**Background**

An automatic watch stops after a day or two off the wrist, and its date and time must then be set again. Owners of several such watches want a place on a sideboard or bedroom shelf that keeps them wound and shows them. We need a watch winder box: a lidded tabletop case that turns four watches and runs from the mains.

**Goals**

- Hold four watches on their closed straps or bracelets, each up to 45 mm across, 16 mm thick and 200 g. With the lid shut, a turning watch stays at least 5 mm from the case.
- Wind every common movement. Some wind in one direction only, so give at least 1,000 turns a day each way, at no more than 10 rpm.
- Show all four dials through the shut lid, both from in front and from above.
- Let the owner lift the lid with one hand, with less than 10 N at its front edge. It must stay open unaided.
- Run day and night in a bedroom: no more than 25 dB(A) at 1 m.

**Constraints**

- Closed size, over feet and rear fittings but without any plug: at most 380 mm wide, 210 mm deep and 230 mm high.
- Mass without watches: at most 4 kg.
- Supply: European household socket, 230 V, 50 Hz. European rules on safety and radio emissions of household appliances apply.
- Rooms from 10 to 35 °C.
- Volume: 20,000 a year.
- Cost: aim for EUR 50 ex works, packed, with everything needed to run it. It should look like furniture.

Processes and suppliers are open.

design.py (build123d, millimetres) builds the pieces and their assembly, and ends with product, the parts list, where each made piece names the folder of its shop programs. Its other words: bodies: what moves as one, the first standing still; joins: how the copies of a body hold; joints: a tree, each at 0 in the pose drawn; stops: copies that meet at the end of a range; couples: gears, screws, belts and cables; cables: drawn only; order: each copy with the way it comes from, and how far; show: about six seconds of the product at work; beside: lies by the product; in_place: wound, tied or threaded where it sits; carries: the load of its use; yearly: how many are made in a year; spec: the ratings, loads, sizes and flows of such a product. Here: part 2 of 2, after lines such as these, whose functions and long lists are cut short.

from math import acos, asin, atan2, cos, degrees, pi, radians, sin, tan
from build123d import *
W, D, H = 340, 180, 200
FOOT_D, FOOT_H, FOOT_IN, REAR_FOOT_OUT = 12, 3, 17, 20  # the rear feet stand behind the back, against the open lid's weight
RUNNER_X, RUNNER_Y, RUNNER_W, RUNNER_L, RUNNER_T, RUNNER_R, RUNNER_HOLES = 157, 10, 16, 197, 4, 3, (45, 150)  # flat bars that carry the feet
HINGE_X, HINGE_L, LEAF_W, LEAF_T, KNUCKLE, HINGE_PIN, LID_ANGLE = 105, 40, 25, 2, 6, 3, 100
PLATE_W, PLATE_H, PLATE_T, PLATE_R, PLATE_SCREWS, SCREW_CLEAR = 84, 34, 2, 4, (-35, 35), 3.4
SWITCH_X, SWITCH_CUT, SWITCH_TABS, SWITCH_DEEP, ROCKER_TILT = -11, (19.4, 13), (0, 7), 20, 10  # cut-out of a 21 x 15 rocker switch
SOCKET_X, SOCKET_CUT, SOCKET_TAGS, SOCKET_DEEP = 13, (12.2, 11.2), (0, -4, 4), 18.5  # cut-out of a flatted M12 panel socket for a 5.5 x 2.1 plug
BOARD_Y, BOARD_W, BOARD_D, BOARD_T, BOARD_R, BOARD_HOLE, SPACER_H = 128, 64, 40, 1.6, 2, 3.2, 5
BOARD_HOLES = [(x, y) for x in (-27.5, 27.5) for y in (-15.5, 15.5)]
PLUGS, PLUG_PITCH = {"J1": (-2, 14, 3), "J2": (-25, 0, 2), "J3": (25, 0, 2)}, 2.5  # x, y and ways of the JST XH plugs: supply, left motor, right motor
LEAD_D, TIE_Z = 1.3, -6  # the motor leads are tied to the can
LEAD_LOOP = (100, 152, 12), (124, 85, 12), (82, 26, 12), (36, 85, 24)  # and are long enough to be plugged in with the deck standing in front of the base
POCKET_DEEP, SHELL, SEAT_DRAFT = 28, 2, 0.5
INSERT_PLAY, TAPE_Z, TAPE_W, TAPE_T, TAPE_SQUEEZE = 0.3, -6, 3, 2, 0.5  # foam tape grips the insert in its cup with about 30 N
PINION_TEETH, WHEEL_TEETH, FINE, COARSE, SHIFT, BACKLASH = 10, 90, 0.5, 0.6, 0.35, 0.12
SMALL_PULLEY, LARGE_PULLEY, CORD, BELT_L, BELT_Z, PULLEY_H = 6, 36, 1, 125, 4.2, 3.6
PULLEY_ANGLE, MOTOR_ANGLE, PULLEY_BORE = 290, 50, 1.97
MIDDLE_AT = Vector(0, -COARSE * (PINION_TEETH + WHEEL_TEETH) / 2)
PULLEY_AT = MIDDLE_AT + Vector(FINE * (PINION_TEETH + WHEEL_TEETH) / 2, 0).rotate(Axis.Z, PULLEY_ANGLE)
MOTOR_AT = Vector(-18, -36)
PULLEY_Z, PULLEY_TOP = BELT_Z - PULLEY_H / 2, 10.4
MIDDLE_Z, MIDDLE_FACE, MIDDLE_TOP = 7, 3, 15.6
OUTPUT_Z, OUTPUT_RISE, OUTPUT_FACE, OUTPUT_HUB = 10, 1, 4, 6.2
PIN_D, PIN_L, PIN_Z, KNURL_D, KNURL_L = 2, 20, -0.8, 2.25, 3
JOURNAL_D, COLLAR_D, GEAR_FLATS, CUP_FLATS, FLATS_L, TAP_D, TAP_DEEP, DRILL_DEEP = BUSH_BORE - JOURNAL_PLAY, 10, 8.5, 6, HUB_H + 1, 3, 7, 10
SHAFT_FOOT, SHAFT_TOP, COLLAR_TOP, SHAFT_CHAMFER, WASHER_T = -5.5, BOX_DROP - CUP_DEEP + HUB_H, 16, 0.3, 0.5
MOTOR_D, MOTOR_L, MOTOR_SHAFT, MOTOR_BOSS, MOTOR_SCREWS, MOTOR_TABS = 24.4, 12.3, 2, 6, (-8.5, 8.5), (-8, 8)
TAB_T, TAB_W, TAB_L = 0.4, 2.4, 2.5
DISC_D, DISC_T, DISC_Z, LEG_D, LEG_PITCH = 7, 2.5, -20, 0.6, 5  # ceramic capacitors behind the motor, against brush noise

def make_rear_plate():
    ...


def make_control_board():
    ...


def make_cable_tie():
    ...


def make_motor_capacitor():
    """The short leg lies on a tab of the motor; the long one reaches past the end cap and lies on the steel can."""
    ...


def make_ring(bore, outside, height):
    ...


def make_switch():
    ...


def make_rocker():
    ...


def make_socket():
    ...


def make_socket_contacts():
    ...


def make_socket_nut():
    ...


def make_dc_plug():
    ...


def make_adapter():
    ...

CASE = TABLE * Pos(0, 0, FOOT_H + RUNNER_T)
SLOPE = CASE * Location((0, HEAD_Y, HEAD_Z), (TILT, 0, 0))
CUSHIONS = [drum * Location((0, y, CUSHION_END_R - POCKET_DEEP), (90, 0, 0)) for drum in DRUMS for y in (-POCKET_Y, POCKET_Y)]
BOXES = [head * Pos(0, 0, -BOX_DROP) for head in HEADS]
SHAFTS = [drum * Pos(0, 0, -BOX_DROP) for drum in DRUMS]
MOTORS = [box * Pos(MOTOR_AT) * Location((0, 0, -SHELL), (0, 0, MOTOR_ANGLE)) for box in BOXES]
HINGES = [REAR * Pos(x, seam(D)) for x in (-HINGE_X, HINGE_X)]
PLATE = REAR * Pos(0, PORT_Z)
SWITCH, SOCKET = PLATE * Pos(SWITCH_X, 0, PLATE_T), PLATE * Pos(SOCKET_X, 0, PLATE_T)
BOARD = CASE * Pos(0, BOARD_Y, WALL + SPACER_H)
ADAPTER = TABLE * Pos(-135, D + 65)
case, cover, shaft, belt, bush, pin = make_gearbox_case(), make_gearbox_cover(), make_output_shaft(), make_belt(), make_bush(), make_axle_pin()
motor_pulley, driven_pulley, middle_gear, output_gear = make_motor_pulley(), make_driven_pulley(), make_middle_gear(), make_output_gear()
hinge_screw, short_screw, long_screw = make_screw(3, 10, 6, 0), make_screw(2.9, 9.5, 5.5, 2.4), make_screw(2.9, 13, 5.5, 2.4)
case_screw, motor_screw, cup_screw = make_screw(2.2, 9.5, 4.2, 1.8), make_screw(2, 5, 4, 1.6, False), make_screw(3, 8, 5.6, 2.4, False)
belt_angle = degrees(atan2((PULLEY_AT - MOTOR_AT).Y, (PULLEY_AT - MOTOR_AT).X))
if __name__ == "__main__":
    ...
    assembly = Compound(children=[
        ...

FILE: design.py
        *[place * Pos(x, 0, SHELL + WASHER_T) * motor_screw for place in MOTORS for x in MOTOR_SCREWS],  # Motor screw
        *[place * Rot(0, 0, turn) * make_motor_capacitor() for place in MOTORS for turn in (0, 180)],  # Motor capacitor
        *[place * Pos(0, 0, TIE_Z) * make_cable_tie() for place in MOTORS],  # Cable tie
        *[place * Pos(0, 0, SHELL + PULLEY_Z) * motor_pulley for place in MOTORS],  # Motor pulley

        *[box * Pos(MOTOR_AT) * Location((0, 0, BELT_Z), (0, 0, belt_angle)) * belt for box in BOXES],  # Belt
        *[box * Pos(PULLEY_AT) * Location((0, 0, PULLEY_Z), (0, 0, PULLEY_ANGLE + 180 / PINION_TEETH)) * driven_pulley for box in BOXES],  # Driven pulley
        *[box * Pos(MIDDLE_AT) * Location((0, 0, MIDDLE_Z), (0, 0, 90)) * middle_gear for box in BOXES],  # Middle gear
        *[place * Pos(0, 0, OUTPUT_Z) * output_gear for place in SHAFTS],  # Output gear
        *[place * shaft for place in SHAFTS],  # Output shaft
        BOARD * make_control_board(),  # Control board-1
        *[BOARD * Pos(x, y, -SPACER_H) * make_ring(BOARD_HOLE, 6, SPACER_H) for x, y in BOARD_HOLES],  # Spacer
        *[BOARD * Pos(x, y, BOARD_T) * long_screw for x, y in BOARD_HOLES],  # Board screw
        PLATE * make_rear_plate(),  # Rear plate-1
        *[PLATE * Pos(x, 0, PLATE_T) * short_screw for x in PLATE_SCREWS],  # Plate screw
        SWITCH * make_switch(),  # Switch-1
        SWITCH * Location((0, 0, 1), (0, -ROCKER_TILT, 0)) * make_rocker(),  # Rocker-1
        SOCKET * make_socket(),  # DC socket-1
        SOCKET * make_socket_contacts(),  # Socket contacts-1
        SOCKET * make_socket_nut(),  # Socket nut-1
        SOCKET * Pos(0, 0, 2) * make_dc_plug(),  # DC plug-1
        ADAPTER * make_adapter(),  # Adapter-1
    ])


def at(place, *xyz):
    return list((place * Pos(*xyz)).position)


def way(place, *xyz):
    return [round(a - b, 6) for a, b in zip(at(place, *xyz), at(place, 0, 0, 0))]


def copies(name, *numbers):
    return [f"{name}-{n}" for n in numbers]


def put(names, direction, travel):
    return {"put": names, "from": direction, "travel": travel}


def wire(colour, *ends):
    return {"d": LEAD_D, "finish": f"{colour} plastic", "through": [["base", *end] for end in ends]}


def pad(plug, pin):
    x, y, ways = PLUGS[plug]
    return at(BOARD, x + (pin - (ways + 1) / 2) * PLUG_PITCH, y, BOARD_T)


X, Y, Z, NX, NY, NZ = (way(CASE, *(sign * axis.direction)) for sign in (1, -1) for axis in (Axis.X, Axis.Y, Axis.Z))  # right, back, up and their opposites
OUT, IN = way(SLOPE, 0, 0, 1), way(SLOPE, 0, 0, -1)
LACQUER, CREAM, DARK, GREY, WHITE = "#36243a gloss paint", "#f6f3ea", "#302d46 plastic", "#9a9da0 plastic", "#f0f0ea plastic"
MADE = {
    ("MDF", LACQUER): ["Floor", "Base front", "Base back", "Base left", "Base right", "Lid front", "Lid back", "Lid left", "Lid right", "Lid top"],
    ("MDF", "MDF"): ["Deck", "Deck support"],
    ("acrylic", "clear"): ["Window"],
    ("leather", f"{CREAM} leather"): ["Window lining", "Lid side lining", "Lid back lining", "Base side lining", "Base back lining", "Base front lining",
                                      "Deck cover", "Cushion band", "Cushion side"],  # PU imitation leather
    ("foam", f"{CREAM} foam"): ["Cushion core"],
    ("ABS", DARK): ["Outer cup", "Inner cup"],
    ("ABS", f"{CREAM} plastic"): ["Insert"],
    ("ABS", GREY): ["Gearbox case", "Gearbox cover"],
    ("ABS", "black plastic"): ["Rear plate"],
    ("PA6", WHITE): ["Driven pulley"],
    ("acetal (POM)", WHITE): ["Motor pulley", "Middle gear"],
    ("PA6-GF30", WHITE): ["Output gear"],
    ("free-cutting steel 11SMnPb30", "steel"): ["Output shaft"],
    ("steel S235JR", "zinc steel"): ["Runner"],
    ("FR4", "green plastic"): ["Control board"],
}
HINGE = {"bought": f"surface stop hinge {HINGE_L} x {2 * LEAF_W}, stops at {LID_ANGLE} degrees", "material": "steel", "finish": "nickel", "grams": 19}
MOTOR = {"bought": "small brushed DC motor 300, 6 V, 5000 rpm", "material": "steel", "finish": "zinc steel"}
ROCKER = {"bought": "snap-in rocker switch 21 x 15, 1-pole, 6 A", "material": "pa66", "finish": "black plastic"}
JACK = {"bought": "DC barrel socket, panel 5.5 x 2.1, M12, 24 V 1 A", "material": "brass, nickel-plated", "finish": "nickel"}
SUPPLY = {"bought": "plug-in mains adapter 230 V to 5 V DC, 1 A, class II, fused, with lead and DC plug 5.5 x 2.1", "material": "black plastic", "finish": "black plastic"}
BOUGHT = {
    "Foot": {"bought": f"FOOT {FOOT_D}x{FOOT_H}"},
    "Hinge box leaf": HINGE, "Hinge lid leaf": HINGE,
    "Hinge screw": {"bought": "WOOD 3x10"},
    "Deck screw": {"bought": "WOOD 3x25"},
    "Runner screw": {"bought": "WOOD 3x10"},
    "Cup screw": {"bought": "pan head screw M3 x 8 with nylon locking patch", "material": "steel", "finish": "zinc steel", "grams": 0.7,
                  "threads": [{"male": True, "d": TAP_D, "pitch": 0.5, "from": [0, 0, 0], "to": [0, 0, -8]}]},
    "Cup washer": {"bought": "DIN137 M3"},
    "Motor screw": {"bought": "ISO7045 M2x5"},  # enters the motor 2.5; its data sheet allows 3
    "Motor washer": {"bought": "DIN137 M2"},
    "Case screw": {"bought": "TAPPING 2.2x9.5"},
    "Gearbox screw": {"bought": "TAPPING 2.9x9.5"},
    "Plate screw": {"bought": "TAPPING 2.9x9.5"},
    "Board screw": {"bought": "TAPPING 2.9x13"},
    "Axle pin": {"bought": f"knurled axle pin {PIN_D} x {PIN_L}, hardened steel", "material": "steel", "finish": "steel", "grams": 0.5},
    "Bush": {"bought": "flanged sintered bush 8 x 12 x 8, flange 16 x 2", "material": "sintered bronze SINT-A50, oil-soaked", "finish": "bronze", "grams": 4.5},
    "Spacer": {"bought": "round spacer M3 x 5, bore 3.2, outside 6, nylon", "material": "nylon", "finish": WHITE, "grams": 0.1},
    "Grip tape": {"bought": f"self-adhesive foam tape {TAPE_W} x {TAPE_T}", "material": "foam", "finish": f"{CREAM} foam", "grams": 0.3},
    "Cable tie": {"bought": "nylon cable tie, 2.5 wide and 160 long", "material": "pa66", "finish": WHITE, "grams": 0.4, "flexible": True},
    "Belt": {"bought": f"rubber drive belt {CORD} mm, endless, {BELT_L} long", "material": "rubber", "finish": "black rubber", "grams": 0.1, "flexible": True},  # fitted 9 % stretched
    "Motor": {**MOTOR, "grams": 21.6, "threads": [{"male": False, "d": 2, "pitch": 0.4, "from": [x, 0, 0], "to": [x, 0, -3]} for x in MOTOR_SCREWS]},
    "Motor shaft": {**MOTOR, "grams": 0.24},
    "Motor capacitor": {"bought": f"ceramic disc capacitor 100 nF 50 V, pitch {LEG_PITCH}, for brush noise suppression", "material": "ceramic, with tinned copper legs",
                        "finish": "#c8843c paint", "grams": 0.3},
    "Switch": {**ROCKER, "grams": 2.8}, "Rocker": {**ROCKER, "grams": 0.9},
    "DC socket": {**JACK, "material": "pa6, glass-filled", "finish": "black plastic", "grams": 2,
                  "threads": [{"male": True, "d": 12, "pitch": 1, "from": [0, 0, -14], "to": [0, 0, 0]}]},
    "Socket contacts": {**JACK, "grams": 0.4},
    "Socket nut": {**JACK, "grams": 2, "threads": [{"male": False, "d": 12, "pitch": 1, "from": [0, 0, -PLATE_T - 4.3], "to": [0, 0, -PLATE_T]}]},
    "DC plug": {**SUPPLY, "grams": 5}, "Adapter": {**SUPPLY, "grams": 60},
}
GLUED = {
    "Floor-1": ["Base front-1", "Base back-1", "Base left-1", "Base right-1"],
    "Runner-1": copies("Foot", 1, 2),
    "Runner-2": copies("Foot", 3, 4),
    "Base left-1": ["Base front-1", "Base back-1", "Base side lining-1"],
    "Base right-1": ["Base front-1", "Base back-1", "Base side lining-2"],
    "Base front-1": ["Base front lining-1"],
    "Base back-1": ["Base back lining-1"],
    "Lid top-1": ["Lid front-1", "Lid back-1", "Lid left-1", "Lid right-1", "Window-1", "Window lining-1"],  # elastic adhesive lets the window expand
    "Lid left-1": ["Lid front-1", "Lid back-1", "Lid side lining-1"],
    "Lid right-1": ["Lid front-1", "Lid back-1", "Lid side lining-2"],
    "Lid front-1": ["Window-1", "Window lining-1"],
    "Lid back-1": ["Lid back lining-1"],
    "Deck-1": ["Deck cover-1", *copies("Deck support", 1, 2), *copies("Outer cup", 1, 2)],
    **{f"Insert-{n}": [f"Grip tape-{n}"] for n in (1, 2)},
    **{f"Cushion core-{n}": [f"Cushion band-{n}", *copies("Cushion side", 2 * n - 1, 2 * n)] for n in (1, 2, 3, 4)},
}
bodies = {"base": [], "rocker": ["Rocker-1"], "plug": ["DC plug-1"],
          "lid": ["Lid top-1", *GLUED["Lid top-1"], "Lid back lining-1", *copies("Lid side lining", 1, 2), *copies("Hinge lid leaf", 1, 2), *copies("Hinge screw", 5, 6, 7, 8)]}
joins = [[a, b, "glue"] for a, others in GLUED.items() for b in others] + [["Switch-1", "Rear plate-1", "snap"]]
joints = [{"name": "lid", "type": "hinge", "on": "base", "moves": "lid", "at": at(HINGES[0], 0, 0, KNUCKLE / 2), "axis": NX, "range": [0, LID_ANGLE]},
          {"name": "switch", "type": "hinge", "on": "base", "moves": "rocker", "at": at(SWITCH, 0, 0, 1), "axis": Z, "range": [0, 2 * ROCKER_TILT]},
          {"name": "plug", "type": "slide", "on": "base", "moves": "plug", "at": at(SOCKET, 0, 0, 0), "axis": Y, "range": [0, 10],
           "comes_out": True}]  # the socket's own contact spring grips it
couples, units, heads, cushions = [], [], [], []
cables = [{"d": 3.5, "finish": "black plastic", "through": [["base", at(ADAPTER, 31, 0, 14), X], ["plug", at(SOCKET, 0, 0, 24), NY]]},
          wire("red", (at(SOCKET, 0, SOCKET_TAGS[0], -SOCKET_DEEP), NY), (at(SWITCH, SWITCH_TABS[1], 0, -SWITCH_DEEP), Y)),
          wire("red", (at(SWITCH, SWITCH_TABS[0], 0, -SWITCH_DEEP), NY), (pad("J1", 3), NZ)),
          wire("black", (at(SOCKET, 0, SOCKET_TAGS[1], -SOCKET_DEEP), NY), (pad("J1", 1), NZ))]

for n, hand, side in ((1, "left", -1), (2, "right", 1)):
    box, motor, pair, four = BOXES[n - 1], MOTORS[n - 1], (2 * n - 1, 2 * n), range(4 * n - 3, 4 * n + 1)
    bodies |= {f"{hand} motor": [f"Motor shaft-{n}", f"Motor pulley-{n}"], f"{hand} pulley": [f"Driven pulley-{n}"], f"{hand} gear": [f"Middle gear-{n}"],
               f"{hand} drum": [f"{name}-{n}" for name in ("Output shaft", "Output gear", "Inner cup", "Cup washer", "Cup screw", "Insert", "Grip tape")]}
    joints += [{"name": f"{hand} {name}", "type": "hinge", "on": "base", "moves": f"{hand} {name}", "at": at(box, centre), "axis": OUT}
               for name, centre in (("motor", MOTOR_AT), ("pulley", PULLEY_AT), ("gear", MIDDLE_AT), ("drum", Vector()))]
    couples += [{"follows": f"{hand} pulley", "drive": f"{hand} motor", "between": [f"Driven pulley-{n}", f"Motor pulley-{n}"], "belt": f"Belt-{n}"},
                {"follows": f"{hand} gear", "drive": f"{hand} pulley", "ratio": -PINION_TEETH / WHEEL_TEETH, "between": [f"Middle gear-{n}", f"Driven pulley-{n}"]},
                {"follows": f"{hand} drum", "drive": f"{hand} gear", "ratio": -PINION_TEETH / WHEEL_TEETH, "between": [f"Output gear-{n}", f"Middle gear-{n}"]}]
    joins += [[a, b, "press"] for a, b in [
        (f"Motor pulley-{n}", f"Motor shaft-{n}"),  # flush with the shaft's end, with about 100 N and the anvil under the motor's rear bearing
        (f"Inner cup-{n}", f"Output shaft-{n}"),
        (f"Bush-{pair[0]}", f"Gearbox case-{n}"), (f"Bush-{pair[1]}", f"Gearbox cover-{n}"),
        (f"Grip tape-{n}", f"Inner cup-{n}"),  # a push fit: the insert lifts out to uncover the cup screw
        *[(name, f"Gearbox case-{n}") for name in copies("Axle pin", *pair)]]] + [[f"Cable tie-{n}", f"Motor-{n}", "tie"]]
    joins += [[name, f"Motor-{n}", "solder"] for name in copies("Motor capacitor", *pair)]  # lead-free, from each brush to the can
    for pin, colour, tab, beside in zip((1, 2), ("red", "black"), MOTOR_TABS, (-LEAD_D / 2, LEAD_D / 2)):
        tied = [(at(motor, beside, (MOTOR_D + LEAD_D) / 2 + out, TIE_Z + up), heading) for out, up, heading in ((0, -8, OUT), (0, 2, OUT), (5, 2, IN))]
        loop = [(at(CASE, side * x, y, z + beside), heading) for (x, y, z), heading in zip(LEAD_LOOP, (way(CASE, side, 0, 0), NY, way(CASE, -side, 0, 0), Y))]
        cables += [wire(colour, (at(motor, tab, TAB_W / 2, -MOTOR_L - TAB_L), way(motor, 0, 0.8, -0.6)), *tied, *loop, (pad(f"J{n + 1}", pin), NZ))]
    units += [
        {"group": f"{hand} insert", "steps": [{"put": [f"Insert-{n}"]}, {"put": [f"Grip tape-{n}"], "in_place": "wound"}]},
        {"group": f"{hand} cover", "steps": [{"put": [f"Gearbox cover-{n}"]}, put([f"Bush-{pair[1]}"], IN, 20)]},
        {"group": f"{hand} motor", "steps": [{"put": [f"Motor-{n}", f"Motor shaft-{n}"]}, put(copies("Motor capacitor", *pair), IN, 15)]},
        {"group": f"{hand} gearbox", "steps": [
            {"put": [f"Gearbox case-{n}"]}, put([f"Bush-{pair[0]}", *copies("Axle pin", *pair)], OUT, 30), put([f"@{hand} motor"], IN, 20),
            put(copies("Motor washer", *pair), OUT, 30), put(copies("Motor screw", *pair), OUT, 30), {"put": [f"Cable tie-{n}"], "in_place": "tied"},
            put([f"Motor pulley-{n}", f"Driven pulley-{n}"], OUT, 30), {"put": [f"Belt-{n}"], "in_place": "wound"},  # stretched over both
            put([f"Middle gear-{n}"], OUT, 30), put([f"Output shaft-{n}"], OUT, 30), put([f"Output gear-{n}"], OUT, 50),  # teeth and pins are greased
            put([f"@{hand} cover"], OUT, 50), put(copies("Case screw", *four), IN, 30)]}]
    heads += [put([f"Outer cup-{n}"], OUT, 20), put([f"@{hand} gearbox"], IN, 50), put(copies("Gearbox screw", *four), IN, 40),
              put([f"Inner cup-{n}"], OUT, 60), put([f"Cup washer-{n}"], OUT, 60), put([f"Cup screw-{n}"], OUT, 60), put([f"@{hand} insert"], OUT, 50)]
for n, place in enumerate(CUSHIONS, 1):
    bodies[f"cushion {n}"] = [f"Cushion core-{n}", *GLUED[f"Cushion core-{n}"]]
    joints += [{"name": f"cushion {n}", "type": "slide", "on": "left drum" if n < 3 else "right drum", "moves": f"cushion {n}", "at": at(place, 0, 0, 0), "axis": OUT,
                "range": [0, POCKET_DEEP + 2], "after": {"lid": LID_ANGLE}, "comes_out": True, "holds_by": [f"Cushion side-{2 * n}", f"Insert-{(n + 1) // 2}"]}]
    cushions += [{"group": f"cushion {n}", "steps": [
        {"put": [f"Cushion core-{n}"]}, put([f"Cushion side-{2 * n - 1}"], way(place, 0, 0, 1), 15), put([f"Cushion side-{2 * n}"], way(place, 0, 0, -1), 15),
        {"put": [f"Cushion band-{n}"], "in_place": "wound"}]}, put([f"@cushion {n}"], OUT, 50)]

ONE_TURN = 360 * LARGE_PULLEY / SMALL_PULLEY * (WHEEL_TEETH / PINION_TEETH) ** 2  # of a drum, in degrees of its motor

product = {
    "name": "Double watch winder",
    "yearly": 20000,
    "pieces": {name: {"folder": name.lower().replace(" ", "_"), "material": material, "finish": finish}
               for (material, finish), names in MADE.items() for name in names} | BOUGHT,
    "bodies": bodies,
    "joins": joins,
    "joints": joints,
    "stops": [{"joint": "lid", "at": 0, "between": ["Lid front-1", "Base front-1"]},
              {"joint": "lid", "at": LID_ANGLE, "between": ["Hinge lid leaf-1", "Hinge box leaf-1"]}],
    "couples": couples,
    "cables": cables,  # soldered to socket, switch and motors; at the board they end in plugs, three-way for the supply and two-way for the motors
    "order": [
        {"put": ["Floor-1"]}, put(["Base front-1"], NY, 20), put(["Base back-1"], Y, 20), put(["Base left-1"], NX, 20), put(["Base right-1"], X, 20),
        put(copies("Runner", 1, 2), NZ, 20), put(copies("Runner screw", 1, 2, 3, 4), NZ, 20),
        put(copies("Foot", 1, 2, 3, 4), NZ, 10), put(copies("Base side lining", 1, 2), Z, 150),
        put(["Base front lining-1", "Base back lining-1"], Z, 150),
        put(copies("Spacer", 1, 2, 3, 4), Z, 150), put(["Control board-1"], Z, 150), put(copies("Board screw", 1, 2, 3, 4), Z, 150),
        {"group": "rear plate", "steps": [{"put": ["Rear plate-1"]}, put(["Switch-1", "Rocker-1"], Y, 30), put(["DC socket-1", "Socket contacts-1"], Y, 30),
                                          put(["Socket nut-1"], NY, 25)]},
        put(["@rear plate"], Y, 30), put(copies("Plate screw", 1, 2), Y, 20),
        *units,
        {"group": "deck", "steps": [{"put": ["Deck-1"]}, {"put": ["Deck cover-1"], "in_place": "wound"},  # glued on flat, then folded round the edges
                                    put(copies("Deck support", 1, 2), IN, 20), *heads]},
        put(["@deck"], Z, 160), put(copies("Deck screw", 1, 2, 3, 4), NZ, 30), *cushions,
        {"group": "lid", "steps": [
            {"put": ["Lid top-1"]}, put(["Lid front-1"], NY, 20), put(["Lid back-1"], Y, 20), put(["Lid left-1"], NX, 20), put(["Lid right-1"], X, 20),
            {"put": ["Window-1"], "path": [way(CASE, 0, 4, -4), [0, 0, -150]]}, put(copies("Lid side lining", 1, 2), NZ, 150), put(["Lid back lining-1"], NZ, 150), put(["Window lining-1"], NZ, 150)]},
        put(["@lid"], Z, 160),
        *[put([f"Hinge box leaf-{n}", f"Hinge lid leaf-{n}"], Y, 20) for n in (1, 2)], put(copies("Hinge screw", *range(1, 9)), Y, 20),
        put(["DC plug-1"], Y, 20), put(["Adapter-1"], Z, 20)],
    "show": [{"move": {"switch": 2 * ROCKER_TILT}, "seconds": 0.3},
             {"move": {"left motor": ONE_TURN / 2, "right motor": ONE_TURN / 2}, "seconds": 2, "steady": True},
             {"move": {"lid": LID_ANGLE}, "seconds": 1.2},
             {"move": {"left motor": 0, "right motor": 0}, "seconds": 2, "steady": True},
             {"move": {"lid": 0}, "seconds": 1}],
    "beside": ["Adapter-1"],  # in use it sits in a wall socket, on a lead of 1.5 m
    "carries": [{"on": copies("Cushion band", 1, 2, 3, 4), "newtons": 10}],  # four watches of 250 g
    "spec": {"size": [None, W, H + FOOT_H + RUNNER_T], "grams": 3640, "volts": 5, "watts": 1,
             "work": [{"drive": f"{hand} motor", "by": "motor", "out": f"{hand} drum", "newtons": 60, "rated": 1.3} for hand in ("left", "right")],  # N mm, at 150 mA
             "loads": [{"joint": f"{hand} drum", "newton_metres": 0.06} for hand in ("left", "right")]},
}
